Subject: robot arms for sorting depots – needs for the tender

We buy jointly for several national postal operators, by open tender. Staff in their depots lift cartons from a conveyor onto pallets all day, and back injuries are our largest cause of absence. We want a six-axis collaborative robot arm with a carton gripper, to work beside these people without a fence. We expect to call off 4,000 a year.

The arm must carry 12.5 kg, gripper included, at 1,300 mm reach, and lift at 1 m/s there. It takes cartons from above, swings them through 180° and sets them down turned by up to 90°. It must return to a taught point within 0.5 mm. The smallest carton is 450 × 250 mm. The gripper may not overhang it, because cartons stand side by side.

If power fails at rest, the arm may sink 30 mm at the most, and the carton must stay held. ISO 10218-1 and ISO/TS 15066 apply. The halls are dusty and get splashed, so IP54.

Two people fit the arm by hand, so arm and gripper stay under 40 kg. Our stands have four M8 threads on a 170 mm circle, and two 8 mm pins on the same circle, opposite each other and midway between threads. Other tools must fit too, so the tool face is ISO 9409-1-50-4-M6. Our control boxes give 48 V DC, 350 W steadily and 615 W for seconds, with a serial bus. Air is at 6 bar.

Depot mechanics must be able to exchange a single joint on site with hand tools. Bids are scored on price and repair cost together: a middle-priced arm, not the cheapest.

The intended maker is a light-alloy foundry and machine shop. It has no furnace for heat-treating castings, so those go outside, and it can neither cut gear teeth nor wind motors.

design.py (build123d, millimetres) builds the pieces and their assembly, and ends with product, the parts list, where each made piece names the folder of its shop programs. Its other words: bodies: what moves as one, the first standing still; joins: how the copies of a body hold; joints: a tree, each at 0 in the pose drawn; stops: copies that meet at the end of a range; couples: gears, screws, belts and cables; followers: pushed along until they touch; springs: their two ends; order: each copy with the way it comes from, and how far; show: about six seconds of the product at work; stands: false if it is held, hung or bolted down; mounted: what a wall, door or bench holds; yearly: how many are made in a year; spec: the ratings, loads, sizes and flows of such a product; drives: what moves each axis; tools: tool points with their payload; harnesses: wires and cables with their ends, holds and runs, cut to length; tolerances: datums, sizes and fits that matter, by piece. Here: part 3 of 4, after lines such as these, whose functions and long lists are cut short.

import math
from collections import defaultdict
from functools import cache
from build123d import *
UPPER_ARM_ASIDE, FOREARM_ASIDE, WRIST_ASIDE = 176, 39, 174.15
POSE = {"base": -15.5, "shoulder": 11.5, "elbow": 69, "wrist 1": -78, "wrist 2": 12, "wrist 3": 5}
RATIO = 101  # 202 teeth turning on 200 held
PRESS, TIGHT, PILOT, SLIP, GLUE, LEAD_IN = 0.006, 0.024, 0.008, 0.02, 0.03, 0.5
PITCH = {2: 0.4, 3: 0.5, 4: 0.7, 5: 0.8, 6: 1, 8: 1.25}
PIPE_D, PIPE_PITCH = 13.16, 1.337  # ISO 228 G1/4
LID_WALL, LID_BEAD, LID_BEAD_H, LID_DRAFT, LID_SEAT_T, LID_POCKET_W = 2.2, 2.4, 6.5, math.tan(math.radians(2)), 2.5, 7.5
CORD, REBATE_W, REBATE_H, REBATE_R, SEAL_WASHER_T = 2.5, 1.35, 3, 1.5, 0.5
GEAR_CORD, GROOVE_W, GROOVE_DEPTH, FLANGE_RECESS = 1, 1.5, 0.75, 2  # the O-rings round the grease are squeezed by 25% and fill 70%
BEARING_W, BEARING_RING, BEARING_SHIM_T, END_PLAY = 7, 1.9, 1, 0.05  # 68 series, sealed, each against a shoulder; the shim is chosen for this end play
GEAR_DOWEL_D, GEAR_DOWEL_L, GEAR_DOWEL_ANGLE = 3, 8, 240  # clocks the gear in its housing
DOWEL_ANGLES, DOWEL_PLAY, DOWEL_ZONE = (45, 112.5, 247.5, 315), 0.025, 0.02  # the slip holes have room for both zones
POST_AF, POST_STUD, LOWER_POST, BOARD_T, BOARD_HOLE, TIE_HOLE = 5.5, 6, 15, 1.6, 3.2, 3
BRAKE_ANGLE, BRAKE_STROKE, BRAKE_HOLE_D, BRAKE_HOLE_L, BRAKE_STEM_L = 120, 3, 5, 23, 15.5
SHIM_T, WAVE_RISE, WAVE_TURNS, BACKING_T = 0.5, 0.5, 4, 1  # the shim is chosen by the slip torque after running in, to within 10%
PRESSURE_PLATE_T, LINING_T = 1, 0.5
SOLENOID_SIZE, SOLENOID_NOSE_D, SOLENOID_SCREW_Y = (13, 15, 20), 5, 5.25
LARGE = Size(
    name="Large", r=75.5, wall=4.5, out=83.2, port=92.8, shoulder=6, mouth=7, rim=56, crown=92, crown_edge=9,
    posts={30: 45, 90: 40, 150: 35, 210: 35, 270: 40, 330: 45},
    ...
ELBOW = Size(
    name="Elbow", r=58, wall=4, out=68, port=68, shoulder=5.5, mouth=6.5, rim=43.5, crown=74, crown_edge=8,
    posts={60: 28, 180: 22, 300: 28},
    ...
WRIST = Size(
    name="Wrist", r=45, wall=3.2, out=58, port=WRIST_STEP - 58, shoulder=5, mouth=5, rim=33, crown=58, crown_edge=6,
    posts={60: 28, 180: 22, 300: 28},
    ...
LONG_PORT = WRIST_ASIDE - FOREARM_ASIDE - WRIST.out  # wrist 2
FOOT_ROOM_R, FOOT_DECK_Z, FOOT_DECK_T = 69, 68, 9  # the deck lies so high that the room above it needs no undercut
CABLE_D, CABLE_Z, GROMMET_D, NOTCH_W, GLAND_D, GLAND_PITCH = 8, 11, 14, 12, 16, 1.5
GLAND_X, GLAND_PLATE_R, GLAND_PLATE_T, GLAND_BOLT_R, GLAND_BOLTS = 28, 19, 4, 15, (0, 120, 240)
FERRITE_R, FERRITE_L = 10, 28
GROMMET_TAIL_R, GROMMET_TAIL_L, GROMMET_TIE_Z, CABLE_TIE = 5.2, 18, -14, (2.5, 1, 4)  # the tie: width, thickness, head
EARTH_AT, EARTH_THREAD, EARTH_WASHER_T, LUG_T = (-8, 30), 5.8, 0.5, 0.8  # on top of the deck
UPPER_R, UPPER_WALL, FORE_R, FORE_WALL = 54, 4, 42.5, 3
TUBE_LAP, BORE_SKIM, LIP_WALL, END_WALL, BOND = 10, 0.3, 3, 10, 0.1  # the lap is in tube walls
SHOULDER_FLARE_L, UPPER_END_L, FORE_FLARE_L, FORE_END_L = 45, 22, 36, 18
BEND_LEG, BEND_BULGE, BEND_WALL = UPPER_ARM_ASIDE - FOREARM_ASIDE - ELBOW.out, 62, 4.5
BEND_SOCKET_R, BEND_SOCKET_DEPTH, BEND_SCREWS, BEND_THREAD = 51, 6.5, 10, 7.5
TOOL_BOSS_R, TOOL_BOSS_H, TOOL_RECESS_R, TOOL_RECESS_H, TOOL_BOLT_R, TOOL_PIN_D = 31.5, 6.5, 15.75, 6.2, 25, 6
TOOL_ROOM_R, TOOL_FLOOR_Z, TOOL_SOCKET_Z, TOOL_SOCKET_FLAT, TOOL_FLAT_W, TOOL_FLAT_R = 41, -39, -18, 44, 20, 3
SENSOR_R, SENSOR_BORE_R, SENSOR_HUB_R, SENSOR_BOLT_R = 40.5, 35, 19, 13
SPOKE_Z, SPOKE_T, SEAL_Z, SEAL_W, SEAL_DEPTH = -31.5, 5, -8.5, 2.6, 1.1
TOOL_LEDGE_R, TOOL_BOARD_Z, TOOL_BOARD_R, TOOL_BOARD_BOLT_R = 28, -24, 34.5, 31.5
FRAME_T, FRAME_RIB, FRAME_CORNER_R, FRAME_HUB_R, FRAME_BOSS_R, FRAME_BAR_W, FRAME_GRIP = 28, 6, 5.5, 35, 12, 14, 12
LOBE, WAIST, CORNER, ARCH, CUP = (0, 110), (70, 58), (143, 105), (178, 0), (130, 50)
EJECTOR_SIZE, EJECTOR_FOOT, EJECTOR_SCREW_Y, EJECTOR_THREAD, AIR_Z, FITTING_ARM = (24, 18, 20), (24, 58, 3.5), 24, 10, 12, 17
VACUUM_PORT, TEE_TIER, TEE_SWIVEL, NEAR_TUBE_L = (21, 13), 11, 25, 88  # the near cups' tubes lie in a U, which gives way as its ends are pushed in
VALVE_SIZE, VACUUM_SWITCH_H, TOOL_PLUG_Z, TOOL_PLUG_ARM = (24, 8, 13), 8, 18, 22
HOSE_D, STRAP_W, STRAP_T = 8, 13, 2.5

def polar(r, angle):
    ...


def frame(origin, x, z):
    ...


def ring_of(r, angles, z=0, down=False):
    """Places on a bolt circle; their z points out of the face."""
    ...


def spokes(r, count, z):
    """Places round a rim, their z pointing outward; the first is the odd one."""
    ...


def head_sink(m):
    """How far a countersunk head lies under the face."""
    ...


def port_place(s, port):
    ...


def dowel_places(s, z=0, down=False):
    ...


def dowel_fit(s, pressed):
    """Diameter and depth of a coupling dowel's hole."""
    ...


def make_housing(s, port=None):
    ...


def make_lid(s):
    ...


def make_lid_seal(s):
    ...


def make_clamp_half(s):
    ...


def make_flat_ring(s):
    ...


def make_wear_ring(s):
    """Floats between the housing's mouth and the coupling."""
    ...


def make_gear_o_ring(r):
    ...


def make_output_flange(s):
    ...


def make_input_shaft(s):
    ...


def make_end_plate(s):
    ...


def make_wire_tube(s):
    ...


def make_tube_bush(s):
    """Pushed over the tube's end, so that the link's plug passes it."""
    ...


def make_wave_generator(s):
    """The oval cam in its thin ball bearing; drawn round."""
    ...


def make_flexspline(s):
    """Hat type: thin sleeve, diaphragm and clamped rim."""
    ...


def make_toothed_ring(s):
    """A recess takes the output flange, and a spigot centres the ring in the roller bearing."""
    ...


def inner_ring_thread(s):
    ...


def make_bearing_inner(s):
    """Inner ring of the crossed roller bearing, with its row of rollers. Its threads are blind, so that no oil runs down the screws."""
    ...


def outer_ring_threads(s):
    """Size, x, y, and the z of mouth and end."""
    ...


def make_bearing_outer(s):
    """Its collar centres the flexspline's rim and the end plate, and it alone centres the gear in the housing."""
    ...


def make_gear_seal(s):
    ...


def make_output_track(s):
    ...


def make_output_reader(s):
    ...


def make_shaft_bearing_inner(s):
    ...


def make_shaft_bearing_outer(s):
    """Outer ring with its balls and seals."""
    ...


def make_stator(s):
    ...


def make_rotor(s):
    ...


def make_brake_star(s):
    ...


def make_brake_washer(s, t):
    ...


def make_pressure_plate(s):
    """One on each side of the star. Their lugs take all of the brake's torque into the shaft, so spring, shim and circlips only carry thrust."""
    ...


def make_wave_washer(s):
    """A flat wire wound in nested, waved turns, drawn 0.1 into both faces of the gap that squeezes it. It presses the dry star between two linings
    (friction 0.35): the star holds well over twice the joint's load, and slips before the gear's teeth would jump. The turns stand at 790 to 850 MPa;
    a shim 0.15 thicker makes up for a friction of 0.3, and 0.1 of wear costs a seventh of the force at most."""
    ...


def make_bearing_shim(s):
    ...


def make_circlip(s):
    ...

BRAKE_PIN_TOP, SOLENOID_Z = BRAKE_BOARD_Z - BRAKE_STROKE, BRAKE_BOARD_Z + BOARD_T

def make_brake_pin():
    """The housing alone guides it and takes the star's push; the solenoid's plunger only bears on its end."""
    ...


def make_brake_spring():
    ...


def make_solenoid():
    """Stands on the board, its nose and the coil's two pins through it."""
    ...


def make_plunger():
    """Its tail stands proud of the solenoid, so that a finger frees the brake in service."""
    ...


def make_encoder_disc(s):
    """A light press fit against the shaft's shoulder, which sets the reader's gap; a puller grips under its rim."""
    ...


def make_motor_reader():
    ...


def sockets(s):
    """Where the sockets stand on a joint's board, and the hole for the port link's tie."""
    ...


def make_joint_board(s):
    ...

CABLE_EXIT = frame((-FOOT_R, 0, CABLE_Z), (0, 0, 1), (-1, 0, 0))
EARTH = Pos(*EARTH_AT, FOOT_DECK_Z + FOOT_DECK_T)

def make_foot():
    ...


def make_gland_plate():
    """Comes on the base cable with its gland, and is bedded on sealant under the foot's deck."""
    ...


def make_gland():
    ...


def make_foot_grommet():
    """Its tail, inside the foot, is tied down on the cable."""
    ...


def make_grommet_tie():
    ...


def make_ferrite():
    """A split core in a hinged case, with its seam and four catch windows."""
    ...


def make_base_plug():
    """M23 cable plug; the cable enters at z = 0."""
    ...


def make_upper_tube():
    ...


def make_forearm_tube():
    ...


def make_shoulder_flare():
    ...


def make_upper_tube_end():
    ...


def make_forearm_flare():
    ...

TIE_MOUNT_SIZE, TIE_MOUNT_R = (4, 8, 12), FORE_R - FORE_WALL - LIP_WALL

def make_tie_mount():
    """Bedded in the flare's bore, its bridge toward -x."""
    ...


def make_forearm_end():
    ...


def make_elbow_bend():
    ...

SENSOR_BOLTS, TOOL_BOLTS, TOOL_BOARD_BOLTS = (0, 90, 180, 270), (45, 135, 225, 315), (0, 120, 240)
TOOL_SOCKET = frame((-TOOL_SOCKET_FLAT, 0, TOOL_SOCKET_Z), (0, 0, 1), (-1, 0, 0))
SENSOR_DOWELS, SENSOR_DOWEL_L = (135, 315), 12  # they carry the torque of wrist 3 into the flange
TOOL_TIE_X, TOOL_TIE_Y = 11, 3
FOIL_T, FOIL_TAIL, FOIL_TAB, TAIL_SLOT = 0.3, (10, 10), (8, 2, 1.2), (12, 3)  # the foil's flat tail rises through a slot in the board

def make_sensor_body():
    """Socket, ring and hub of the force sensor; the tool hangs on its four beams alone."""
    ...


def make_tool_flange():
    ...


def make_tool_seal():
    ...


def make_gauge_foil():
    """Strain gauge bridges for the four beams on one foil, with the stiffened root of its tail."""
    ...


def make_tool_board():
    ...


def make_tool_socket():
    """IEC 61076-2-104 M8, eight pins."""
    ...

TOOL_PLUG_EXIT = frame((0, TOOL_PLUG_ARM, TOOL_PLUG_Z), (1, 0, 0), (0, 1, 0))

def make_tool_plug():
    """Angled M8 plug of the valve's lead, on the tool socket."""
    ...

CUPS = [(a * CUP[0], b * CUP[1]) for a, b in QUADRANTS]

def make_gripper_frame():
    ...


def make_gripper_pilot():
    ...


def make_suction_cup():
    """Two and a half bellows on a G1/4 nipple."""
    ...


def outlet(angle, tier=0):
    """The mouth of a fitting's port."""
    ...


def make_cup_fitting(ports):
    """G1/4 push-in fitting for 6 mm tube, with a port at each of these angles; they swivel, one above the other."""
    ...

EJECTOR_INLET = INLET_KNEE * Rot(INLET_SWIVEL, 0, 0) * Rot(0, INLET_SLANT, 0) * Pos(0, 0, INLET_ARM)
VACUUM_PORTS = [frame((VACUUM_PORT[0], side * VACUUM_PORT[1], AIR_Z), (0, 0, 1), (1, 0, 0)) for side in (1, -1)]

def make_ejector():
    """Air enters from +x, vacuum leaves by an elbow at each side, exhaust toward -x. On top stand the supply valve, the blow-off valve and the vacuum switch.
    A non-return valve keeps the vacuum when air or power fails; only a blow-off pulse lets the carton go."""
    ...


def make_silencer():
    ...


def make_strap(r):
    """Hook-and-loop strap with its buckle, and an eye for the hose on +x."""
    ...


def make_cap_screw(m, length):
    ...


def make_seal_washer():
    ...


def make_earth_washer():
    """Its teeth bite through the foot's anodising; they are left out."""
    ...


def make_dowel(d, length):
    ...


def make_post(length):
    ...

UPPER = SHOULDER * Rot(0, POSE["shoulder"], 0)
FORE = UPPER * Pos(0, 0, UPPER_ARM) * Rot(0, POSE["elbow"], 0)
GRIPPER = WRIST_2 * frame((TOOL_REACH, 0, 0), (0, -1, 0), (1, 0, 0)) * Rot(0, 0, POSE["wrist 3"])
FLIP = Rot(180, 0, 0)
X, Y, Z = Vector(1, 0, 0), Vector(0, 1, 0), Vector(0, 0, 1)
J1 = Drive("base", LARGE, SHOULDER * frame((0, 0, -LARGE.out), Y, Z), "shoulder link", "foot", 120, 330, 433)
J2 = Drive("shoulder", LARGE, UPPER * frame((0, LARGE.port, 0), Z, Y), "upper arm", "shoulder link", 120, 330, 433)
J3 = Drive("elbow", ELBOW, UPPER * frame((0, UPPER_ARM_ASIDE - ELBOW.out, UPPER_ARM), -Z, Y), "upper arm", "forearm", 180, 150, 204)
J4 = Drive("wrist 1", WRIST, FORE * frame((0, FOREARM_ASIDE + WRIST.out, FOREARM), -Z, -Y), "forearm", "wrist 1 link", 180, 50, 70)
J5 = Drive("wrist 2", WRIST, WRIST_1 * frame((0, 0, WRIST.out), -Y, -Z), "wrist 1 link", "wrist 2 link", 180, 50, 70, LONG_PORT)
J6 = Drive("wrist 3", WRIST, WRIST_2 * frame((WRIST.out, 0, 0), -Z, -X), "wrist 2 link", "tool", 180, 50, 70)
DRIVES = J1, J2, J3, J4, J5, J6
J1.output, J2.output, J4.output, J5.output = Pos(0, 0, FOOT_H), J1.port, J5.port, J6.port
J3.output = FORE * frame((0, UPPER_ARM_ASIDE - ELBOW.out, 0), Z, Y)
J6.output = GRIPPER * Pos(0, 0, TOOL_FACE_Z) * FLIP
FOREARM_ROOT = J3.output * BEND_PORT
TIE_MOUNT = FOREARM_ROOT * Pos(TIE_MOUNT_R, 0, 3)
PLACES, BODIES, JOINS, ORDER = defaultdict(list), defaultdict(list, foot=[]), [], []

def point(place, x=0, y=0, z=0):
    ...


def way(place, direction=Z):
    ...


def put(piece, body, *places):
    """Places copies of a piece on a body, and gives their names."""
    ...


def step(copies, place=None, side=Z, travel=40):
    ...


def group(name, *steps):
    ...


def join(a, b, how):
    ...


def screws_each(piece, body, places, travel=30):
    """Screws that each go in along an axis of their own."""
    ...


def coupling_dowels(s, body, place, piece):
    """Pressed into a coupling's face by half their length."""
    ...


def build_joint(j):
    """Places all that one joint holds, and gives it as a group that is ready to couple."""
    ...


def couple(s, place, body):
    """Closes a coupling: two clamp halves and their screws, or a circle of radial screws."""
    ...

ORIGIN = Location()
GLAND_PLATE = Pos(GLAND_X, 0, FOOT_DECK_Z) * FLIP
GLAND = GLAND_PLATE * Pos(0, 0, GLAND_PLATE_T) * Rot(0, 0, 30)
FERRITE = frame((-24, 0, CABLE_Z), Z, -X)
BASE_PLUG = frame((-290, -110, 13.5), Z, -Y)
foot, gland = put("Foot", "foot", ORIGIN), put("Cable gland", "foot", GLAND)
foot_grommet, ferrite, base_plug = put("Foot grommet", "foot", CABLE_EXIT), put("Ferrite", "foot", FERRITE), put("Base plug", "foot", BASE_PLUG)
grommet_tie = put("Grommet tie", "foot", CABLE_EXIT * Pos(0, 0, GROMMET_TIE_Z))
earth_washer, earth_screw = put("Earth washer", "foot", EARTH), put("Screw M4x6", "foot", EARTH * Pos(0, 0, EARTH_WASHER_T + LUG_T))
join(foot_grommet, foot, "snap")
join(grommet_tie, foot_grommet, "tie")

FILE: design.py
def build_tube(name, body, root, flare_piece, flare_l, tip, end_piece, dowels=()):
    """The finished ends are bonded in with a toughened epoxy. It cures in a jig that holds both couplings by their spigots, faces and holes,
    so the axes come parallel and clocked within 0.02 degrees. At the brakes' highest slip torque the glue stands under 4 MPa, a sixth of what it bears.
    A dab of silver-filled epoxy between each bare lip and its seat carries the earth along the arm."""
    flared, tube, end = put(flare_piece, body, root), put(name, body, root * Pos(0, 0, flare_l + BOND)), put(end_piece, body, tip)
    join(flared, tube, "glue")
    join(end, tube, "glue")
    steps = [step(tube), step(flared, root, -Z, 60), step(end, tip, -Z, 60)]
    steps += [step(coupling_dowels(s, body, place, piece), place, -Z) for s, place, piece in zip(dowels, (root, tip), (flared, end))]
    if root is FOREARM_ROOT:
        mount = put("Tie mount", body, TIE_MOUNT)
        join(mount, flared, "glue")
        steps.append(step(mount, root, -Z))
    return group(name.lower(), *steps)


def build_tool():
    at = J6.output
    sensor, foil = put("Sensor body", "tool", at), put("Gauge foil", "tool", at * Pos(0, 0, SPOKE_Z))
    board = put("Tool board", "tool", at * Pos(0, 0, TOOL_BOARD_Z))
    join(foil, sensor, "glue")
    flange = put("Tool flange", "tool", at)
    dowels = put("Sensor dowel", "tool", *(at * p for p in ring_of(SENSOR_BOLT_R, SENSOR_DOWELS, TOOL_FLOOR_Z - 1 - SENSOR_DOWEL_L / 2)))
    for dowel in dowels:
        join([dowel], flange, "press")
    element = group("force sensor", step(sensor), step(foil, at), step(put("Tool seal", "tool", at * Pos(0, 0, SEAL_Z)), at, -Z))
    return group(
        "tool flange", step(flange), step(dowels, at, Z, 50), step(element, at, Z, 50),
        step(put("Screw M5x16", "tool", *(at * p for p in ring_of(SENSOR_BOLT_R, SENSOR_BOLTS, SPOKE_Z))), at, Z, 60), step(board, at),
        step(put("Screw M2x6", "tool", *(at * p for p in ring_of(TOOL_BOARD_BOLT_R, TOOL_BOARD_BOLTS, TOOL_BOARD_Z + BOARD_T))), at),
        *screws_each("Tool socket", "tool", [at * TOOL_SOCKET]))


EJECTOR = GRIPPER * Pos(CUP[0], 0, 0) * FLIP
FITTINGS = [GRIPPER * FLIP * Pos(x, y, 0) * Rot(0, 0, turn) for (x, y), turn in zip(CUPS, (TEE_SWIVEL, 180, 0, 0))]


def build_gripper():
    at = GRIPPER
    plate, pilot = put("Gripper frame", "tool", at), put("Gripper pilot", "tool", at)
    dowel = put("Gripper dowel", "tool", at * Pos(-TOOL_BOLT_R, 0, -5))
    join(pilot, plate, "press")
    join(dowel, plate, "press")
    return group(
        "gripper", step(plate), step(pilot + dowel, at, -Z), step(put("Cup tee", "tool", *FITTINGS[:2]) + put("Cup elbow", "tool", *FITTINGS[2:]), at, -Z),
        step(put("Ejector", "tool", EJECTOR), at, -Z),
        step(put("Screw M4x12", "tool", *(EJECTOR * Pos(0, y, EJECTOR_FOOT[2]) for y in (EJECTOR_SCREW_Y, -EJECTOR_SCREW_Y))), at, -Z),
        *screws_each("Silencer", "tool", [EJECTOR * frame((-EJECTOR_SIZE[0] / 2, 0, AIR_Z), Z, -X)]),
        step(put("Suction cup", "tool", *(at * Pos(x, y, FRAME_T) for x, y in CUPS)), at))


units = [build_joint(j) for j in DRIVES]
upper_tube = build_tube("Upper tube", "upper arm", J2.port, "Shoulder flare", SHOULDER_FLARE_L, J3.port, "Upper tube end", (LARGE, ELBOW))
forearm_tube = build_tube("Forearm tube", "forearm", FOREARM_ROOT, "Forearm flare", FORE_FLARE_L, J4.port, "Forearm end")
tool, gripper = build_tool(), build_gripper()

# the arm goes together from the foot outward: what comes, its coupling's size, place and body, and the side it comes from
CHAIN = [(units[0], LARGE, J1.output, "foot", Z), (units[1], LARGE, J2.output, "shoulder link", Z), (upper_tube, LARGE, J2.port, "upper arm", Z),
         (units[2], ELBOW, J3.port, "upper arm", -Z), (put("Elbow bend", "forearm", J3.output), ELBOW, J3.output, "forearm", -Z),
         (forearm_tube, ELBOW, FOREARM_ROOT, "forearm", Z), (units[3], WRIST, J4.port, "forearm", -Z), (units[4], WRIST, J4.output, "wrist 1 link", -Z),
         (units[5], WRIST, J5.output, "wrist 2 link", -Z), (tool, WRIST, J6.output, "tool", -Z)]
entry = group("cable entry", step(put("Gland plate", "foot", GLAND_PLATE)), step(gland, GLAND))
ORDER += [step(foot), step(entry, GLAND, Z, 90), step(put("Button screw M3x8", "foot", *(GLAND_PLATE * p for p in ring_of(GLAND_BOLT_R, GLAND_BOLTS, GLAND_PLATE_T))), GLAND, Z, 90),
          step(foot_grommet + ferrite + base_plug, ORIGIN, -Z),  # these three come on the base cable
          {"put": grommet_tie, "in_place": "tied"}, step(earth_washer, EARTH), step(earth_screw, EARTH)]
for comer, size, place, body, side in CHAIN:
    ORDER.append(step(comer, place, side))
    if place is FOREARM_ROOT:
        ORDER += screws_each("Countersunk screw M4x12", body, [place * p for p in spokes(size.band_r - head_sink(4), BEND_SCREWS, 0)], 14)
    else:
        ORDER += couple(size, place, body)
    ORDER.append(step(put(f"{size.name} flat ring", body, place), place, side, 15))  # it waits on the link beside the coupling, and is slid over last
for j in DRIVES:
    s = j.size
    j.copy["lid"] = put(f"{s.name} lid", j.link, j.place)
    seats = [j.place * Pos(*polar(s.bolt_r, a), s.board_top + post + LID_SEAT_T) for a, post in s.posts.items()]
    ORDER += [step(put(f"{s.name} lid seal", j.link, j.place), j.place, Z, 70), step(j.copy["lid"], j.place, Z, 70),
              step(put("Seal washer", j.link, *seats), j.place), step(put("Button screw M3x8", j.link, *(p * Pos(0, 0, SEAL_WASHER_T) for p in seats)), j.place)]
ORDER += [step(gripper, GRIPPER), step(put("Screw M6x20", "tool", *(GRIPPER * p for p in ring_of(TOOL_BOLT_R, TOOL_BOLTS, FRAME_GRIP))), GRIPPER)]
TOOL_PLUG = J6.output * TOOL_SOCKET * Rot(0, 0, 180)
ORDER += screws_each("Tool plug", "tool", [TOOL_PLUG])

# straps: how far along the link, and the side of the hose's eye
STRAPS = [*(UPPER * Pos(0, UPPER_ARM_ASIDE, along) * Rot(0, 0, side) for along, side in ((142, 205), (435, 195))),
          *(FORE * Pos(0, FOREARM_ASIDE, along) * Rot(0, 0, side) for along, side in ((162, 200), (454, 160)))]
straps = put("Upper arm strap", "upper arm", *STRAPS[:2]) + put("Forearm strap", "forearm", *STRAPS[2:])
JOINS += [[strap, "Upper tube-1" if strap.startswith("Upper") else "Forearm tube-1", "tie"] for strap in straps]  # drawn tight through the buckle and closed by hook and loop
ORDER.append({"put": straps, "in_place": "wound"})


# ---------------------------------------------------------------- wiring and air
#
# 48 V   from the control box (left out) at the base plug: 7.3 A without end, 13 A for seconds, behind the box's slow 8 A fuse.
#        The planner shares these 350 and 615 W among the axes: each reaches its rated torque and its top speed, but not both at once.
#        Any joint up to the elbow may draw the whole feed; the wrists and the tool share 4.4 A, one wrist's full power.
#        The box's stop button and contactors cut it; its energy absorber stays on the arm's side of them. A board that is cut off
#        from it shorts its motor above 54 V, and its suppressor diode takes the rest. No mains enters the arm.
#        It goes from board to board with the RS-485 pair, through the hollow shafts and the tubes. Each fuse stands before its wire:
#        8 A for AWG18 and VH (9 and 10 A); 5 A on the elbow board for AWG20 and Nano-Fit (6.7 and 6 A);
#        1 A on the wrist board for the tool link's AWG26 and CLIK-Mate (2.5 and 2 A). The tool board ends the bus in 120 ohms.
#        Each transceiver's enable has 10 kohm to ground, so a processor in reset stays off the bus.
# 12 V   made on each joint board while its second processor allows it: the gate drivers of motor and brake. Without it the spring sets the brake.
# 3.3 V  made on each board, 0.6 A: processors, bus, encoders, force sensor.
# 24 V   made on the tool board and fused at 1 A: the tool socket. TO0 shuts the ejector's supply, TO1 blows off, TI0 reads the vacuum switch.
# Motors: three half bridges on the joint's board, lead to J3. Wound for full speed on 48 V: 0.25 Nm/A (large) and 0.165 Nm/A.
#        Driving the rated torque through the gear at 75% takes 17.4 A (large), 12 A (elbow) and 4 A (wrist); the peak, for seconds, 23, 16 and 5.6 A.
#        Large and elbow motors have two leads and two contacts a phase.
# Output encoders: flat lead to J4. Motor encoders and brake solenoids are soldered through the board; the strain gauges plug into the tool board.
# Earth  from the box by the base cable's green-yellow core to a screw of its own on the foot. The cable's screen is clamped all round in the plug's
#        shell and in the gland; from there the metal arm is the screen. Each joint board ties its ground to the housing by 10 nF and 1 Mohm.
# Links: finished and tested harnesses, whose plugs pass the shafts. Across a joint the fine-stranded wires lie loose, with a slack loop
#        under the lid, between two ties. The bus is a twisted pair from the base plug to the tool, with a lay of 20 mm.
#        The links of upper arm and forearm are tied and taped into their tubes on the bench, while both ends are open, and come with them.

VOLTS, TOOL_FEED, BUS_AMPS, FUSED_NET = 48, 0.7, 0.05, "+48V_F"
for j, feed, motor_amps in zip(DRIVES, (7.3, 7.3, 7.3, 4.4, 4.4, 4.4), (17.4, 17.4, 12, 4, 4, 4)):
    j.feed, j.motor_amps = feed, motor_amps
LARGE.leads, ELBOW.leads, WRIST.leads = (118.5, 115), (75.5, 100), (72, 80)  # free lengths of the motor's and the encoder's
LARGE.tails, ELBOW.tails, WRIST.tails = (40, 49), (31, 49), (30, 38)  # from the shaft link's and the port link's plug to its tie
LINK_NETS, PHASES, READER_NETS = ("+48V", "GND", "BUS_A", "BUS_B"), ("U", "V", "W"), ("+3V3", "GND", "OUT_CLK", "ENC_OUT")
TOOL_NETS = ("AI2", "AI3", "TI1", "TI0", "+24V", "TO1", "TO0", "GND")
LINK_COLOURS, CORE_COLOURS = ("red", "black", "white", "black"), ("white", "brown", "green", "yellow", "grey", "pink", "blue", "red")


def socket_of(j, ref, **more):
    return {"board": j.copy["board"][0], "ref": ref, **more}


def end_on(copy, by, place, x=0, y=0, z=0, out=Z, **more):
    return {"on": copy, "by": by, "at": point(place, x, y, z), "out": way(place, out), **more}


def held_by(copy, place, x=0, z=0):
    return {"by": copy, "at": point(place, x, 0, z), "along": way(place)}


def post_tie(j):
    """Holds the shaft link to a lid post, between its plug and its slack loop."""
    s = j.size
    place = j.place * Rot(0, 0, s.tie_post) * Pos(s.bolt_r, 0, s.board_top + s.tie_h) * Rot(0, 0, 45)
    return {"tie": j.tie_post, "at": point(place, -POST_AF), "along": way(place * Rot(-35, 0, 0), Y)}


def edge_tie(j):
    """Holds the port link to the board's flat, through the hole beside it, and leads it away from the brake star."""
    s = j.size
    place = j.place * Pos(*sockets(s)["tie"], s.board_z + BOARD_T / 2) * Rot(0, 0, -30)
    return {"tie": j.copy["board"][0], "at": point(place, 7.5), "along": way(place * Rot(-42, 0, 0), Y)}


def taped(copy, place, x, y, z):
    return {"by": "tape", "on": copy, "at": point(place, x, y, z), "along": way(place)}

def shaft_way(j):
    """From the post round the slack loop, through the bush and down the hollow shaft."""
    s = j.size
    loop = [point(j.place * Rot(0, 0, s.tie_post), x * s.bolt_r, y * s.bolt_r, s.board_top + s.tie_h + 2) for x, y in ((0.5, -0.15), (0, -0.5), (-0.3, -0.25))]
    return [*loop, *(point(j.place, z=z) for z in (s.board_top + 6, s.stack_z, s.tube_z))]


def port_way(j):
    """From the board's flat to the middle of the side port."""
    return [point(j.place, j.size.board_flat + 10, -7, j.size.out + 8)]


def link_wires(a, b, power, amps, plus=LINK_NETS[0]):
    """Two power wires, and the bus: two fine-stranded wires twisted together without a jacket, as thin as the plug's contacts take."""
    kinds = [(f"AWG{power} silicone", amps)] * 2 + [(f"AWG{min(power + 4, 26)} silicone twisted pair", BUS_AMPS)] * 2
    return [[net, f"{a}.{k}", f"{b}.{k}", f"{kind} {colour}", load] for k, (net, colour, (kind, load)) in enumerate(zip((plus, *LINK_NETS[1:]), LINK_COLOURS, kinds), 1)]


def link(name, after, start, end, holds, runs, *wires):
    return {"name": name, "after": after, "ends": {"in": start, "on": end}, "holds": holds, "runs": runs, "wires": link_wires("in", "on", *wires)}


def motor_lead(j):
    s, (x, y), z = j.size, sockets(j.size)["motor"], j.size.deck_z - 0.75 * j.size.end_turn
    top, gauge = (s.board_top + 30, 16) if s is LARGE else (s.board_top + 16.5, 18 if s is ELBOW else 20)
    down, colours = (s.board_flat + 5, 10), dict(zip(PHASES, ("yellow", "green", "blue")))
    return {"name": f"{j.name} motor lead", "after": f"@{j.name} board",
            "ends": {"coil": end_on(j.copy["stator"][0], "lead", j.place, s.coil_r, 0, z, X), "plug": socket_of(j, "J3")},
            "runs": [{"via": ["coil", s.leads[0], point(j.place, down[0] + 3.5, 8, z), point(j.place, *down, top - 4),
                              point(j.place, (x + down[0]) / 2, (y + down[1]) / 2, top + math.dist((x, y), down) / 2), "plug"], "dressed": True}],
            "wires": [[net, f"coil.{k}", f"plug.{k}", f"AWG{gauge} PTFE {colours[net]}", j.motor_amps / s.phases.count(net)] for k, net in enumerate(s.phases, 1)]}


def reader_lead(j):
    s = j.size
    return {"name": f"{j.name} encoder lead", "after": f"@{j.name} board",
            "ends": {"head": end_on(j.copy["output reader"][0], "lead", j.place, s.bolt_r, 0, s.ring_z, row=way(j.place, Y)), "plug": socket_of(j, "J4")},
            "runs": [["head", s.leads[1], point(j.place, s.bolt_r, 0, s.floor_z + 2), point(j.place, s.bolt_r + 1, 0, s.board_z - 4), "plug"]],
            "cables": [{"kind": "FFC 4-way 0.5 pitch", "from": "head", "to": "plug", "amps": 0.04}]}


def air_tube(name, start, end, length=None):
    length = length or round(math.dist(start["at"], end["at"]) + 0.5)
    return {"name": name, "ends": {"a": start, "b": end}, "runs": [["a", length, "b"]], "cables": [{"kind": "PU hose 6x4 light blue", "d": 6, "from": "a", "to": "b"}]}


BASE_CABLE = {  # pin 3 of an M23 power plug is its leading earth contact
    "name": "Base cable", "after": earth_screw[0],
    "ends": {"plug": end_on(base_plug[0], "M23 6", BASE_PLUG, out=-Z, drawn=base_plug[0], fitted_in_place=True), "cores": {"by": "strip", "at": [GLAND_X, 0, FOOT_DECK_Z + FOOT_DECK_T - 3], "along": [0, 0, 1]},
             "earth": end_on(earth_screw[0], "ring M4", EARTH, z=EARTH_WASHER_T, out=X, row=[0, 0, 1]), "board": socket_of(J1, "J1", after="@base joint")},
    "holds": {"grommet": held_by(foot_grommet[0], CABLE_EXIT), "ferrite": held_by(ferrite[0], FERRITE, z=FERRITE_L / 2), "gland": held_by(gland[0], GLAND, z=10),
              "post": post_tie(J1) | {"after": "@base joint"}},
    "runs": [["plug", 280, [-280, -42, 6], [-188, 7, 4], "grommet", 57, "ferrite", 96, [GLAND_X - 10, 0, 21], "gland", 20, "cores"], ["cores", 47, "earth"],
             ["cores", 299, [GLAND_X / 2, 0, FOOT_DECK_Z + FOOT_DECK_T + 5], *shaft_way(J1)[::-1], "post", LARGE.tails[0], "board"]],
    "cables": [{"kind": "3x0.75 and twisted pair 2x0.34 screened robot cable black", "d": CABLE_D, "from": "plug", "to": "cores",
                "cores": [["+48V", "1", "1", "red", J1.feed], ["GND", "2", "2", "black", J1.feed], ["PE", "3", "5", "green-yellow", 0],
                          ["BUS_A", "4", "3", "white 0.34 mm2", BUS_AMPS], ["BUS_B", "5", "4", "black 0.34 mm2", BUS_AMPS]]}],
    "wires": [*link_wires("cores", "board", 18, J1.feed), ["PE", "cores.5", "earth.1", "0.75 mm2 silicone green-yellow"]]}

TOOL_TIE = {"tie": "Tool board-1", "at": point(J6.output, TOOL_TIE_X, 0, TOOL_BOARD_Z + BOARD_T + 2.1), "along": way(J6.output, X)}
LINKS = [
    link("Shoulder link", "@shoulder joint", socket_of(J1, "J2"), socket_of(J2, "J1"), {"edge": edge_tie(J1), "post": post_tie(J2)},
         [["in", LARGE.tails[1], "edge", 275, *port_way(J1), *shaft_way(J2)[::-1], "post", LARGE.tails[0], "on"]], 18, J2.feed),
    link("Upper arm link", "Upper tube end-1", socket_of(J2, "J2", after="@upper tube"), socket_of(J3, "J2", after="@elbow joint"),
         {"first edge": edge_tie(J2) | {"after": "@upper tube"}, "low": taped("Shoulder flare-1", J2.port, 0, 7 - LARGE.pilot_r, 3),
          "high": taped("Upper tube end-1", J3.port, 0, 7 - ELBOW.pilot_r, 3), "last edge": edge_tie(J3) | {"after": "@elbow joint"}},
         [["in", LARGE.tails[1], "first edge", 72, "low"], {"via": ["low", 452, "high"], "cover": "braid"}, ["high", 58, point(J3.place, ELBOW.r - 4, -7, ELBOW.deck_z + 4), "last edge", ELBOW.tails[1], "on"]], 18, J3.feed),
    link("Forearm link", "Tie mount-1", socket_of(J3, "J1", after="@forearm tube"), socket_of(J4, "J2", after="@wrist 1 joint"),
         {"post": post_tie(J3) | {"after": "@forearm tube"}, "root": {"tie": "Tie mount-1", "at": point(TIE_MOUNT, -TIE_MOUNT_SIZE[0] - 2.4), "along": way(TIE_MOUNT)},
          "tip": taped("Forearm end-1", J4.port, 0, 11.1 - WRIST.pilot_r, 0)},
         [["in", ELBOW.tails[0], "post", 340, *shaft_way(J3), point(J3.output, 0.3 * BEND_LEG, 0, -0.8 * BEND_LEG), "root"],
          {"via": ["root", 440, "tip"], "cover": "braid"}, ["tip", 86, edge_tie(J4)["at"], "on"]], 20, J4.feed, f"{FUSED_NET}>+48V"),
    *(link(f"{b.name.capitalize()} link", f"@{b.name} joint", socket_of(a, "J1"), socket_of(b, "J2"), {"post": post_tie(a), "edge": edge_tie(b)},
           [["in", WRIST.tails[0], "post", length, *shaft_way(a), *port_way(b), "edge", WRIST.tails[1], "on"]], 20, b.feed) for a, b, length in ((J4, J5, 232), (J5, J6, 238))),
    link("Tool link", "@wrist 3 joint", socket_of(J6, "J5"), {"board": "Tool board-1", "ref": "J1"}, {"post": post_tie(J6), "tool": TOOL_TIE},
         [["in", 20, "post", 205, *shaft_way(J6), "tool", 3.4, "on"]], 26, TOOL_FEED, f"{FUSED_NET}>+48V")]

HOSE_SLANTS = ((-8, 0), (-15, 7), (24, 4), (-45, 0))  # how it crosses each strap: round the tube and away from it
# The hose goes on over the stand's edge and is drawn in from there. Its wrist loop serves a whole turn of wrist 3 each way, and
# wrists 1 and 2 as far as the gripper passes the arm from this pose, but it can catch or run out when two wrists turn far at once.
# The controller bars those angles.
AIR_HOSE = {  # the cell's hose beyond the stand is left out
    "name": "Air hose",
    "ends": {"supply": {"by": "open", "at": [322, -110, 4], "out": [-0.1, 0.95, 0.3]}, "ejector": end_on("Ejector-1", "fitting", EJECTOR * EJECTOR_INLET)},
    "holds": {f"strap {k + 1}": held_by(copy, place * Pos(r + STRAP_T + HOSE_D / 2, 0) * Rot(*slant, 0))
              for k, (copy, place, r, slant) in enumerate(zip(straps, STRAPS, (UPPER_R, UPPER_R, FORE_R, FORE_R), HOSE_SLANTS))},
    "runs": [["supply", 795, [267, 41, 16], [140, 110, 12], [20, 160, 30], [-50, 185, 110], point(UPPER, -90, 165, 45), "strap 1", 296, point(UPPER, -UPPER_R - 7, UPPER_ARM_ASIDE - 15, 290), "strap 2",
              530, point(UPPER, -75, 150, 480), point(UPPER, -108, 110, 521), point(UPPER, -122, 50, 540), point(FORE, 19, -5, -97), point(FORE, 3, -28, -34), point(FORE, -28, -24, 68),
              "strap 3", 306, point(FORE, -44, 62, 280), point(FORE, -32, 77, 390), "strap 4",
              820, point(FORE, -70, -15, 500), point(FORE, -45, -160, 490), point(FORE, -15, -275, 540), point(FORE, -10, -230, 640), point(FORE, -40, -70, 685), "ejector"]],
    "cables": [{"kind": "PU hose 8x5 blue", "d": HOSE_D, "from": "supply", "to": "ejector"}]}

HARNESSES = [
    *map(motor_lead, DRIVES), *map(reader_lead, DRIVES), BASE_CABLE, *LINKS,
    {"name": "Gauge tail", "after": "Tool board-1",
     "ends": {"foil": end_on("Gauge foil-1", "lead", J6.output, *FOIL_TAIL, SPOKE_Z + FOIL_TAB[2], row=way(J6.output, X)), "plug": {"board": "Tool board-1", "ref": "J3"}},
     "runs": [["foil", 12, "plug"]], "cables": [{"kind": "FFC 14-way 0.5 pitch", "from": "foil", "to": "plug", "amps": 0.02}]},
    {"name": "Tool socket lead", "after": "Tool socket-1",
     "ends": {"socket": end_on("Tool socket-1", "lead", J6.output * TOOL_SOCKET, z=-3, out=-Z), "plug": {"board": "Tool board-1", "ref": "J2", "fitted_in_place": True}},
     "runs": [["socket", 26, "plug"]],
     "wires": [[net, f"socket.{k + 1}", f"plug.{k + 1}", f"AWG26 PTFE {colour}", 1 if k > 3 else 0.02] for k, (net, colour) in enumerate(zip(TOOL_NETS, CORE_COLOURS))]},
    {"name": "Valve lead",
     "ends": {"plug": end_on("Tool plug-1", "M8 8", TOOL_PLUG * TOOL_PLUG_EXIT, drawn="Tool plug-1"),
              "valve": end_on("Ejector-1", "lead", EJECTOR, -VALVE_SIZE[0] / 2, 0, EJECTOR_SIZE[2] + VALVE_SIZE[2] + VACUUM_SWITCH_H / 2, -X)},
     "holds": {"rib": {"tie": "Gripper frame-1", "at": point(GRIPPER, 0, WAIST[1], -2.3), "along": way(GRIPPER, X)}},
     "runs": [["plug", 100, point(GRIPPER, -46, 50, -24), "rib", 146, point(GRIPPER, 62, 32, -20), "valve"]],
     "cables": [{"kind": "5x0.14 cable black", "d": 4, "from": "plug", "to": "valve",
                 "cores": [[net, str(k + 3), str(k), colour, 0.1] for k, (net, colour) in enumerate(zip(TOOL_NETS[3:], CORE_COLOURS[3:]), 1)]}]},
    AIR_HOSE]
for k, port in enumerate(VACUUM_PORTS):
    near, far = (end_on(f"Cup tee-{k + 1}", "fitting", FITTINGS[k] * outlet(tier * (180 - TEE_SWIVEL), tier)) for tier in (k, 1 - k))
    HARNESSES += [air_tube(f"Near cup tube {k + 1}", end_on("Ejector-1", "fitting", EJECTOR * port), near, NEAR_TUBE_L),
                  air_tube(f"Far cup tube {k + 1}", far, end_on(f"Cup elbow-{k + 1}", "fitting", FITTINGS[k + 2] * outlet(0)))]


# ---------------------------------------------------------------- what each piece is

GREY, BLUE, BRIGHT = "#7d7a76 paint", "#a9c9dd plastic", "aluminium"
PIECES = {}


def made(name, material, finish, **more):
    PIECES[name] = {"folder": name.lower().replace(" ", "_"), "material": material, "finish": finish, **more}


def bought(name, what, material=None, finish=None, **more):
    PIECES[name] = {"bought": what, **({"material": material, "finish": finish or material} if material else {}), **more}


def thread(m, start, end, male=False, pitch=None):
    return {"male": male, "d": m, "pitch": pitch or PITCH[m], "from": list(start), "to": list(end)}


for s in (LARGE, ELBOW, WRIST):
    n, g, bore = s.name, s.grams, f"{2 * s.hub_r:g}"
    made(f"{n} housing", "aluminium A356", GREY)
    made(f"{n} lid", "ASA", BLUE)
    made(f"{n} output flange", "alloy steel 42CrMo4", "steel")
    made(f"{n} input shaft", "alloy steel 42CrMo4", "steel")
    made(f"{n} end plate", "aluminium 6061-T6", BRIGHT)
    made(f"{n} wire tube", "aluminium 6061-T6", BRIGHT)
    made(f"{n} brake star", "spring steel", "steel")
    made(f"{n} pressure plate", "spring steel", "steel")
    made(f"{n} board", "FR4", "green plastic")
    made(f"{n} wear ring", "acetal (POM)", "black plastic")
    made(f"{n} flat ring", "rubber NBR", "black rubber")
    if s.v_r:
        made(f"{n} clamp half", "aluminium 7075-T6", BRIGHT)
        bought(s.dowel, f"ISO2338 {s.dowel_d}x{s.dowel_l}")
    # the gear is sold as a matched set; its teeth are left out
    reducer = f"strain wave reducer set, hat type, size {s.gear}, {RATIO}:1"
    bought(f"{n} wave generator", reducer, "steel", grams=g["cam"])
    bought(f"{n} flexspline", reducer, "steel", grams=g["flexspline"])
    bought(f"{n} toothed ring", reducer, "steel", "blackened steel", grams=g["spline"])
    roller = f"crossed roller bearing {2 * s.flex_r + 2:g} x {2 * s.gear_r:g} with pilots for a size {s.gear} gear"
    bought(f"{n} roller bearing outer", roller, "steel", grams=g["outer"], threads=[thread(m, (x, y, z0), (x, y, z1)) for m, x, y, z0, z1 in outer_ring_threads(s)])
    bought(f"{n} roller bearing inner", roller, "steel", grams=g["inner"],
           threads=[thread(s.output_m, (*polar(s.output_r, a), s.spline_z), (*polar(s.output_r, a), s.spline_z + inner_ring_thread(s))) for a in s.output_angles])
    for ring in ("inner", "outer"):
        bought(f"{n} ball bearing {ring}", "ball bearing 6807-2RS, 35 x 47 x 7" if s is LARGE else f"BEARING {s.bearing}", "steel")
    motor = f"frameless servo motor {2 * s.stator_r:g} x {s.stack}, 48 V, {s.motor_nm} Nm"
    bought(f"{n} stator", motor, "steel", "copper", grams=g["stator"])
    bought(f"{n} rotor", motor, "steel", grams=g["rotor"])
    bought(f"{n} gear seal", f"rotary lip seal {2 * s.seal_r:g} x {2 * (s.seal_r + s.seal_w):g} x {s.seal_h} NBR", "rubber NBR", "black rubber")
    bought(f"{n} output track", f"absolute magnetic encoder ring, bore {2 * s.seal_r:g}", "steel", "blackened steel")
    bought(f"{n} output reader", f"absolute encoder read head 3.3 V for a {2 * s.seal_r:g} ring, with lead", "FR4", "green plastic", grams=4)
    bought(f"{n} encoder disc", f"magnetic encoder disc on a steel press-fit hub, bore {2 * s.disc_r:g} K5 ground", "steel", "blackened steel")
    bought(f"{n} circlip", f"circlip DIN 471 {bore} x {s.clip[1]}", "spring steel", "blackened steel", flexible=True)
    bought(f"{n} backing washer", f"shim washer DIN 988 {s.washer[0]} x {s.washer[1]} x {BACKING_T}", "steel")
    bought(f"{n} shim", f"shim washer DIN 988 {s.washer[0]} x {s.washer[1]} x {SHIM_T}", "steel")
    bought(f"{n} wave washer", f"nested wave spring washer {bore} x {s.washer[1]}, {WAVE_TURNS} turns of {s.wave_t}, {s.wave_h + s.wave_squeeze:g} free, {s.wave_newtons} N at {s.wave_h:g}", "spring steel", "steel", flexible=True)
    bought(f"{n} brake lining", f"resin-bonded dry friction washer {s.washer[0]} x {s.washer[1]} x {LINING_T}, friction 0.35 on steel", "bakelite", "#4a4038 plastic")
    for piece, r in (("rim", s.rim_seal_r), ("flange", s.flange_seal_r), ("bearing", s.bearing_seal_r)):
        bought(f"{n} {piece} seal", f"O-ring {round(2 * r - GEAR_CORD)} x {GEAR_CORD} NBR", "rubber NBR", "black rubber")
    bought(f"{n} bearing shim", f"bearing shim ring for a {2 * s.bearing_r:g} bore, {BEARING_SHIM_T} thick", "steel")
    bought(f"{n} tube bush", f"nylon push-on end bush for a {2 * s.tube_r:g} x {s.tube_wall} tube", "PA6", "black plastic")
    bought(f"{n} lid seal", f"O-ring {round(2 * s.neck_r)} x {CORD} NBR, 50 Shore A", "rubber NBR", "black rubber")
for n in ("Long wrist housing", "Elbow bend"):
    made(n, "aluminium A356", GREY)
for n in ("Foot", "Gland plate", "Upper tube", "Shoulder flare", "Upper tube end", "Forearm tube", "Forearm flare", "Forearm end", "Tool flange", "Gripper frame", "Gripper pilot"):
    made(n, "aluminium 6061-T6", BRIGHT)
made("Sensor body", "aluminium 7075-T6", BRIGHT)
made("Tool board", "FR4", "green plastic")
made("Brake pin", "alloy steel 42CrMo4", "steel")
made("Brake spring", "spring steel", "steel")
for n in PLACES:  # cap screws are of class 12.9; all screws and posts come with a patch of thread lock
    kind, _, size = n.rpartition(" ")
    if kind in ("Screw", "Countersunk screw"):
        bought(n, {"S": "ISO4762", "C": "ISO10642"}[kind[0]] + " " + size)
    if kind == "Button screw":
        bought(n, f"ISO7380 {size}", "stainless steel 304", "steel")
    if kind == "Post":
        bought(n, f"hexagon standoff M3 x {size}, male and female", "brass", "nickel",
               threads=[thread(3, (0, 0, 0), (0, 0, -POST_STUD), True), thread(3, (0, 0, int(size)), (0, 0, int(size) - POST_STUD - 1))])
solenoid = "push solenoid for board mounting, with two solder pins, 72 ohm, 6 mm conical core, 3 mm stroke, 4 N: pulls in on 48 V for 0.1 s, holds on 12 V 2 W"
bought("Brake solenoid", solenoid, "steel", "zinc steel", grams=20, threads=[thread(2, (0, y, SOLENOID_Z), (0, y, SOLENOID_Z + 5)) for y in (SOLENOID_SCREW_Y, -SOLENOID_SCREW_Y)])
bought("Brake plunger", solenoid, "steel", grams=4)
bought("Motor reader", "magnetic encoder read head 3.3 V, with four solder pins", "FR4", "black plastic", grams=1)
bought("Gear dowel", f"ISO2338 {GEAR_DOWEL_D}x{GEAR_DOWEL_L}")
bought("Sensor dowel", f"ISO2338 {TOOL_PIN_D}x{SENSOR_DOWEL_L}")
bought("Seal washer", "NYLON M3")
bought("Gripper dowel", f"ISO2338 {TOOL_PIN_D}x16")
bought("Cable gland", "EMC cable gland M16 x 1.5, with a contact spring all round the screen", "brass", "nickel", threads=[thread(GLAND_D, (0, 0, 0), (0, 0, -8), True, GLAND_PITCH)])
bought("Earth washer", "serrated lock washer DIN 6798 A 4.3", "stainless steel 304", "steel")
bought("Grommet tie", f"cable tie {CABLE_TIE[0]} x 100", "PA6", "black plastic", flexible=True)
bought("Foot grommet", "slide-in cable grommet for an 8 mm cable", "rubber NBR", "black rubber")
bought("Tie mount", "bonded cable tie mount 12 x 8", "PA6", "black plastic")
bought("Ferrite", "snap-on ferrite for an 8 mm cable", "ferrite", "black plastic", grams=25)
bought("Base plug", "M23 cable plug, 6 pins, 28 A", "brass", "nickel", grams=110)
bought("Tool seal", "ORING 78x2")
bought("Gauge foil", "silicon strain gauges on foil, six matched full bridges of 1 kohm, gauge factor 130, with a 14-way flat tail", "FR4", "#c8842a plastic", grams=2)
bought("Tool socket", "M8 panel connector, 8 pins, with leads", "brass", "nickel", grams=5, threads=[thread(8, (0, 0, 0), (0, 0, -3), True, 0.5), thread(8, (0, 0, 2), (0, 0, 9), True, 1)])
bought("Tool plug", "M8 angled cable plug, 8 pins", "PA6", "black plastic", grams=6, threads=[thread(8, (0, 0, 2.5), (0, 0, 9), pitch=1)])
bought("Suction cup", "bellows suction cup 80 mm, 2.5 folds, G1/4 nipple with a flow check that shuts when uncovered", "rubber NBR", "black rubber", grams=85, threads=[thread(PIPE_D, (0, 0, 0), (0, 0, -9), True, PIPE_PITCH)])
for n, what in (("Cup tee", "two-port"), ("Cup elbow", "elbow")):
    bought(n, f"push-in {what} swivel fitting G1/4 for 6 mm tube", "brass", "nickel", grams=24, threads=[thread(PIPE_D, (0, 0, 0), (0, 0, -8), True, PIPE_PITCH)])
bought("Ejector", "compact vacuum ejector, 1.5 mm nozzle, 6 bar, with non-return valve, vacuum switch, normally open supply valve and blow-off valve 24 V 1 W, rotary push-in inlet",
       "aluminium 6061-T6", BRIGHT, grams=85, threads=[thread(10, (-EJECTOR_SIZE[0] / 2, 0, AIR_Z), (8 - EJECTOR_SIZE[0] / 2, 0, AIR_Z), pitch=1)])
bought("Silencer", "sintered bronze silencer M10 x 1", "brass", grams=20, threads=[thread(10, (0, 0, 0), (0, 0, -6), True, 1)])
for n, r in (("Upper arm strap", UPPER_R), ("Forearm strap", FORE_R)):
    bought(n, f"hook-and-loop hose strap for a {2 * r:g} mm tube", "fabric", "black fabric", grams=12)


def dowel_tolerances(s, place, pressed):
    """Datum A is the coupling face, and B the spigot or its bore."""
    pilot, (d, depth) = s.pilot_r - SLIP * pressed, dowel_fit(s, pressed)
    return {"general": "ISO 2768-mK", "datums": [point(place, -s.output_r), point(place, -pilot, 0, s.spigot_z / 2)],
            "features": [{"at": point(place * p), "d": d, "position": DOWEL_ZONE} for p in dowel_places(s, depth / 2 if pressed else -depth / 2)]}


TOLERANCES = {n: dowel_tolerances(*coupling) for n, *coupling in (
    ("Foot", LARGE, J1.output, False), ("Large output flange", LARGE, ORIGIN, True), ("Large housing", LARGE, port_place(LARGE, LARGE.port), False), ("Shoulder flare", LARGE, ORIGIN, True),
    ("Elbow bend", ELBOW, ORIGIN, False), ("Elbow output flange", ELBOW, ORIGIN, True), ("Elbow housing", ELBOW, port_place(ELBOW, ELBOW.port), False), ("Upper tube end", ELBOW, ORIGIN, True))}


# ---------------------------------------------------------------- how it moves

# Every joint and its wires turn 360 degrees each way, without stops. The program keeps the links apart: the elbow folds the arm
# onto its own base from about 155 degrees, and the gripper limits wrists 1 and 2. The brake slips and brake pins are no axes of the arm.
JOINTS, COUPLES, FOLLOWERS, MOTORS, STOPS, SPRINGS = [], [], [], [], [], []
for j in DRIVES:
    outward = j in (J1, J2)  # these two carry their housing on the link that moves
    on, moves = (j.neighbour, j.link) if outward else (j.link, j.neighbour)
    line = {"at": point(j.place), "axis": way(j.place, Z if j in (J1, J2, J3) else -Z)}
    JOINTS += [{"name": j.name, "type": "hinge", "on": on, "moves": moves, **line, "range": [-360 - POSE[j.name], 360 - POSE[j.name]]},
               {"name": j.rotor, "type": "hinge", "on": j.link, "moves": j.rotor, **line},
               {"name": j.star, "type": "hinge", "on": j.rotor, "moves": j.star, **line, "holds_by": j.copy["brake lining"] + j.copy["brake star"]},
               *({"name": n, "type": "slide", "on": j.link, "moves": n, "at": point(j.brake), "axis": way(j.place), "range": [0, BRAKE_STROKE]} for n in (j.release, j.pin))]
    FOLLOWERS.append({"joint": j.pin, "between": j.catch + j.plunger, "toward": 1})
    COUPLES.append({"follows": j.rotor, "drive": j.name, "ratio": -RATIO if outward else RATIO, "unit": True,
                    "between": j.copy["wave generator"] + j.copy["flexspline" if outward else "toothed ring"]})
    MOTORS += [{"joint": j.name, "by": j.copy["stator"] + j.copy["rotor"], "rated": j.rated, "peak": j.peak, "speed": j.speed, "brake": True},
               {"joint": j.release, "by": j.solenoid + j.plunger, "rated": 4, "peak": 4, "speed": 100}]
    STOPS += [{"joint": j.pin, "at": 0, "between": j.catch + j.copy["housing"]}, {"joint": j.pin, "at": BRAKE_STROKE, "between": j.catch + j.solenoid},
              *({"joint": j.release, "at": end, "between": j.plunger + j.solenoid} for end in (0, BRAKE_STROKE))]
    SPRINGS.append({"copy": j.spring[0], "from": [j.link, point(j.brake, z=-BRAKE_HOLE_L)], "to": [j.pin, point(j.brake, z=-BRAKE_STEM_L)]})


def cups_down(base, shoulder, elbow, turn, seconds):
    """A move to these angles of the controller, with the cups facing the floor."""
    angles = (base, shoulder, elbow, 90 - shoulder - elbow, 0, turn)
    return {"move": {name: angle - POSE[name] for name, angle in zip(POSE, angles)}, "seconds": seconds}


SHOW = [cups_down(-30, 25, 80, 20, 1.3), cups_down(-30, 37, 87, 20, 0.6), cups_down(-30, 20, 75, 20, 0.6), cups_down(-125, 28, 65, 95, 1.2),
        cups_down(-125, 42, 72, 95, 0.6), {"move": {"base": -40, "shoulder": 0, "elbow": 0, "wrist 1": 0, "wrist 2": 35, "wrist 3": 60}, "seconds": 1.2},
        {"move": dict.fromkeys(POSE, 0), "seconds": 0.8}, {"move": {j.release: BRAKE_STROKE for j in DRIVES}, "seconds": 0.2}]


def copies(name, piece):
    return [place * piece for place in PLACES[name]]


if __name__ == "__main__":
    assembly = Compound(children=[
        *copies("Foot", make_foot()),  # Foot
        *copies("Shoulder flare", make_shoulder_flare()),  # Shoulder flare
        *copies("Upper tube", make_upper_tube()),  # Upper tube
        *copies("Upper tube end", make_upper_tube_end()),  # Upper tube end
        *copies("Elbow bend", make_elbow_bend()),  # Elbow bend
        *copies("Forearm flare", make_forearm_flare()),  # Forearm flare
        *copies("Tie mount", make_tie_mount()),  # Tie mount
        *copies("Forearm tube", make_forearm_tube()),  # Forearm tube
        *copies("Forearm end", make_forearm_end()),  # Forearm end
        *copies("Long wrist housing", make_housing(WRIST, LONG_PORT)),  # Long wrist housing
        *copies("Large housing", make_housing(LARGE)),  # Large housing
        *copies("Large lid", make_lid(LARGE)),  # Large lid
        *copies("Large lid seal", make_lid_seal(LARGE)),  # Large lid seal
        *copies("Large flat ring", make_flat_ring(LARGE)),  # Large flat ring
        *copies("Large wear ring", make_wear_ring(LARGE)),  # Large wear ring
        *copies("Large clamp half", make_clamp_half(LARGE)),  # Large clamp half
        *copies("Large output flange", make_output_flange(LARGE)),  # Large output flange
        *copies("Large input shaft", make_input_shaft(LARGE)),  # Large input shaft
        *copies("Large end plate", make_end_plate(LARGE)),  # Large end plate
        *copies("Large wire tube", make_wire_tube(LARGE)),  # Large wire tube
        *copies("Large tube bush", make_tube_bush(LARGE)),  # Large tube bush
        *copies("Large wave generator", make_wave_generator(LARGE)),  # Large wave generator
        *copies("Large flexspline", make_flexspline(LARGE)),  # Large flexspline
        *copies("Large toothed ring", make_toothed_ring(LARGE)),  # Large toothed ring
        *copies("Large roller bearing outer", make_bearing_outer(LARGE)),  # Large roller bearing outer
        *copies("Large roller bearing inner", make_bearing_inner(LARGE)),  # Large roller bearing inner
        *copies("Large ball bearing inner", make_shaft_bearing_inner(LARGE)),  # Large ball bearing inner
        *copies("Large ball bearing outer", make_shaft_bearing_outer(LARGE)),  # Large ball bearing outer
        *copies("Large gear seal", make_gear_seal(LARGE)),  # Large gear seal
        *copies("Large rim seal", make_gear_o_ring(LARGE.rim_seal_r)),  # Large rim seal
        *copies("Large flange seal", make_gear_o_ring(LARGE.flange_seal_r)),  # Large flange seal
        *copies("Large bearing seal", make_gear_o_ring(LARGE.bearing_seal_r)),  # Large bearing seal
        *copies("Large output track", make_output_track(LARGE)),  # Large output track
        *copies("Large output reader", make_output_reader(LARGE)),  # Large output reader
        *copies("Large stator", make_stator(LARGE)),  # Large stator
        *copies("Large rotor", make_rotor(LARGE)),  # Large rotor
        *copies("Large circlip", make_circlip(LARGE)),  # Large circlip
        *copies("Large backing washer", make_brake_washer(LARGE, BACKING_T)),  # Large backing washer
        *copies("Large wave washer", make_wave_washer(LARGE)),  # Large wave washer
        *copies("Large bearing shim", make_bearing_shim(LARGE)),  # Large bearing shim
        *copies("Large brake star", make_brake_star(LARGE)),  # Large brake star
        *copies("Large pressure plate", make_pressure_plate(LARGE)),  # Large pressure plate
        *copies("Large brake lining", make_brake_washer(LARGE, LINING_T)),  # Large brake lining
        *copies("Large shim", make_brake_washer(LARGE, SHIM_T)),  # Large shim
        *copies("Large encoder disc", make_encoder_disc(LARGE)),  # Large encoder disc
        *copies("Large board", make_joint_board(LARGE)),  # Large board
        *copies("Elbow housing", make_housing(ELBOW)),  # Elbow housing
        *copies("Elbow lid", make_lid(ELBOW)),  # Elbow lid
        *copies("Elbow lid seal", make_lid_seal(ELBOW)),  # Elbow lid seal
        *copies("Elbow flat ring", make_flat_ring(ELBOW)),  # Elbow flat ring
        *copies("Elbow wear ring", make_wear_ring(ELBOW)),  # Elbow wear ring
        *copies("Elbow clamp half", make_clamp_half(ELBOW)),  # Elbow clamp half
        *copies("Elbow output flange", make_output_flange(ELBOW)),  # Elbow output flange
        *copies("Elbow input shaft", make_input_shaft(ELBOW)),  # Elbow input shaft
        *copies("Elbow end plate", make_end_plate(ELBOW)),  # Elbow end plate
        *copies("Elbow wire tube", make_wire_tube(ELBOW)),  # Elbow wire tube
        *copies("Elbow tube bush", make_tube_bush(ELBOW)),  # Elbow tube bush
        *copies("Elbow wave generator", make_wave_generator(ELBOW)),  # Elbow wave generator
        *copies("Elbow flexspline", make_flexspline(ELBOW)),  # Elbow flexspline
        *copies("Elbow toothed ring", make_toothed_ring(ELBOW)),  # Elbow toothed ring
        *copies("Elbow roller bearing outer", make_bearing_outer(ELBOW)),  # Elbow roller bearing outer
        *copies("Elbow roller bearing inner", make_bearing_inner(ELBOW)),  # Elbow roller bearing inner
        *copies("Elbow ball bearing inner", make_shaft_bearing_inner(ELBOW)),  # Elbow ball bearing inner
        *copies("Elbow ball bearing outer", make_shaft_bearing_outer(ELBOW)),  # Elbow ball bearing outer
        *copies("Elbow gear seal", make_gear_seal(ELBOW)),  # Elbow gear seal
        *copies("Elbow rim seal", make_gear_o_ring(ELBOW.rim_seal_r)),  # Elbow rim seal
        *copies("Elbow flange seal", make_gear_o_ring(ELBOW.flange_seal_r)),  # Elbow flange seal
        *copies("Elbow bearing seal", make_gear_o_ring(ELBOW.bearing_seal_r)),  # Elbow bearing seal
        *copies("Elbow output track", make_output_track(ELBOW)),  # Elbow output track
        *copies("Elbow output reader", make_output_reader(ELBOW)),  # Elbow output reader
        *copies("Elbow stator", make_stator(ELBOW)),  # Elbow stator
        *copies("Elbow rotor", make_rotor(ELBOW)),  # Elbow rotor
        *copies("Elbow circlip", make_circlip(ELBOW)),  # Elbow circlip
        *copies("Elbow backing washer", make_brake_washer(ELBOW, BACKING_T)),  # Elbow backing washer
        *copies("Elbow wave washer", make_wave_washer(ELBOW)),  # Elbow wave washer
        *copies("Elbow bearing shim", make_bearing_shim(ELBOW)),  # Elbow bearing shim

        *copies("Elbow brake star", make_brake_star(ELBOW)),  # Elbow brake star
        *copies("Elbow pressure plate", make_pressure_plate(ELBOW)),  # Elbow pressure plate
        *copies("Elbow brake lining", make_brake_washer(ELBOW, LINING_T)),  # Elbow brake lining
        *copies("Elbow shim", make_brake_washer(ELBOW, SHIM_T)),  # Elbow shim
        *copies("Elbow encoder disc", make_encoder_disc(ELBOW)),  # Elbow encoder disc
        *copies("Elbow board", make_joint_board(ELBOW)),  # Elbow board
        *copies("Wrist housing", make_housing(WRIST)),  # Wrist housing
        *copies("Wrist lid", make_lid(WRIST)),  # Wrist lid
        *copies("Wrist lid seal", make_lid_seal(WRIST)),  # Wrist lid seal
        *copies("Wrist flat ring", make_flat_ring(WRIST)),  # Wrist flat ring
        *copies("Wrist wear ring", make_wear_ring(WRIST)),  # Wrist wear ring
        *copies("Wrist output flange", make_output_flange(WRIST)),  # Wrist output flange
        *copies("Wrist input shaft", make_input_shaft(WRIST)),  # Wrist input shaft
        *copies("Wrist end plate", make_end_plate(WRIST)),  # Wrist end plate
        *copies("Wrist wire tube", make_wire_tube(WRIST)),  # Wrist wire tube
        *copies("Wrist tube bush", make_tube_bush(WRIST)),  # Wrist tube bush
        *copies("Wrist wave generator", make_wave_generator(WRIST)),  # Wrist wave generator
        *copies("Wrist flexspline", make_flexspline(WRIST)),  # Wrist flexspline
        *copies("Wrist toothed ring", make_toothed_ring(WRIST)),  # Wrist toothed ring
        *copies("Wrist roller bearing outer", make_bearing_outer(WRIST)),  # Wrist roller bearing outer
        *copies("Wrist roller bearing inner", make_bearing_inner(WRIST)),  # Wrist roller bearing inner
        *copies("Wrist ball bearing inner", make_shaft_bearing_inner(WRIST)),  # Wrist ball bearing inner
        *copies("Wrist ball bearing outer", make_shaft_bearing_outer(WRIST)),  # Wrist ball bearing outer
        *copies("Wrist gear seal", make_gear_seal(WRIST)),  # Wrist gear seal
        *copies("Wrist rim seal", make_gear_o_ring(WRIST.rim_seal_r)),  # Wrist rim seal
        *copies("Wrist flange seal", make_gear_o_ring(WRIST.flange_seal_r)),  # Wrist flange seal
        *copies("Wrist bearing seal", make_gear_o_ring(WRIST.bearing_seal_r)),  # Wrist bearing seal
        *copies("Wrist output track", make_output_track(WRIST)),  # Wrist output track
        *copies("Wrist output reader", make_output_reader(WRIST)),  # Wrist output reader
        *copies("Wrist stator", make_stator(WRIST)),  # Wrist stator
        *copies("Wrist rotor", make_rotor(WRIST)),  # Wrist rotor
        *copies("Wrist circlip", make_circlip(WRIST)),  # Wrist circlip
        *copies("Wrist backing washer", make_brake_washer(WRIST, BACKING_T)),  # Wrist backing washer
        *copies("Wrist wave washer", make_wave_washer(WRIST)),  # Wrist wave washer
        *copies("Wrist bearing shim", make_bearing_shim(WRIST)),  # Wrist bearing shim
        *copies("Wrist brake star", make_brake_star(WRIST)),  # Wrist brake star
        *copies("Wrist pressure plate", make_pressure_plate(WRIST)),  # Wrist pressure plate
        *copies("Wrist brake lining", make_brake_washer(WRIST, LINING_T)),  # Wrist brake lining
        *copies("Wrist shim", make_brake_washer(WRIST, SHIM_T)),  # Wrist shim
        *copies("Wrist encoder disc", make_encoder_disc(WRIST)),  # Wrist encoder disc
        *copies("Wrist board", make_joint_board(WRIST)),  # Wrist board
        *copies("Brake pin", make_brake_pin()),  # Brake pin
        *copies("Brake spring", make_brake_spring()),  # Brake spring
        *copies("Motor reader", make_motor_reader()),  # Motor reader
        *copies("Sensor body", make_sensor_body()),  # Sensor body
        *copies("Gauge foil", make_gauge_foil()),  # Gauge foil
        *copies("Tool seal", make_tool_seal()),  # Tool seal
        *copies("Tool flange", make_tool_flange()),  # Tool flange
        *copies("Tool board", make_tool_board()),  # Tool board
        *copies("Tool socket", make_tool_socket()),  # Tool socket
        *copies("Tool plug", make_tool_plug()),  # Tool plug
        *copies("Seal washer", make_seal_washer()),  # Seal washer
        *copies("Foot grommet", make_foot_grommet()),  # Foot grommet
        *copies("Grommet tie", make_grommet_tie()),  # Grommet tie
        *copies("Earth washer", make_earth_washer()),  # Earth washer
        *copies("Ferrite", make_ferrite()),  # Ferrite
        *copies("Base plug", make_base_plug()),  # Base plug
        *copies("Gripper frame", make_gripper_frame()),  # Gripper frame
        *copies("Gripper pilot", make_gripper_pilot()),  # Gripper pilot
        *copies("Suction cup", make_suction_cup()),  # Suction cup
        *copies("Ejector", make_ejector()),  # Ejector
        *copies("Silencer", make_silencer()),  # Silencer
        *copies("Brake solenoid", make_solenoid()),  # Brake solenoid
        *copies("Brake plunger", make_plunger()),  # Brake plunger
        *copies("Gland plate", make_gland_plate()),  # Gland plate
        *copies("Cable gland", make_gland()),  # Cable gland
        *copies("Cup tee", make_cup_fitting((0, 180 - TEE_SWIVEL))),  # Cup tee
        *copies("Cup elbow", make_cup_fitting((0,))),  # Cup elbow
        *copies("Upper arm strap", make_strap(UPPER_R)),  # Upper arm strap
        *copies("Forearm strap", make_strap(FORE_R)),  # Forearm strap
        *copies("Coupling dowel", make_dowel(LARGE.dowel_d, LARGE.dowel_l)),  # Coupling dowel
        *copies("Elbow coupling dowel", make_dowel(ELBOW.dowel_d, ELBOW.dowel_l)),  # Elbow coupling dowel
        *copies("Gear dowel", make_dowel(GEAR_DOWEL_D, GEAR_DOWEL_L)),  # Gear dowel
        *copies("Sensor dowel", make_dowel(TOOL_PIN_D, SENSOR_DOWEL_L)),  # Sensor dowel
        *copies("Gripper dowel", make_dowel(TOOL_PIN_D, 16)),  # Gripper dowel
        *copies("Post 15", make_post(15)),  # Post 15
        *copies("Post 22", make_post(22)),  # Post 22
        *copies("Post 28", make_post(28)),  # Post 28
        *copies("Post 35", make_post(35)),  # Post 35
        *copies("Post 40", make_post(40)),  # Post 40
        *copies("Post 45", make_post(45)),  # Post 45
        *copies("Screw M2x6", make_cap_screw(2, 6)),  # Screw M2x6
        *copies("Screw M2x8", make_cap_screw(2, 8)),  # Screw M2x8
        *copies("Screw M3x16", make_cap_screw(3, 16)),  # Screw M3x16
        *copies("Screw M3x20", make_cap_screw(3, 20)),  # Screw M3x20
        *copies("Screw M4x6", make_cap_screw(4, 6)),  # Screw M4x6
        *copies("Screw M4x12", make_cap_screw(4, 12)),  # Screw M4x12
        *copies("Screw M4x16", make_cap_screw(4, 16)),  # Screw M4x16
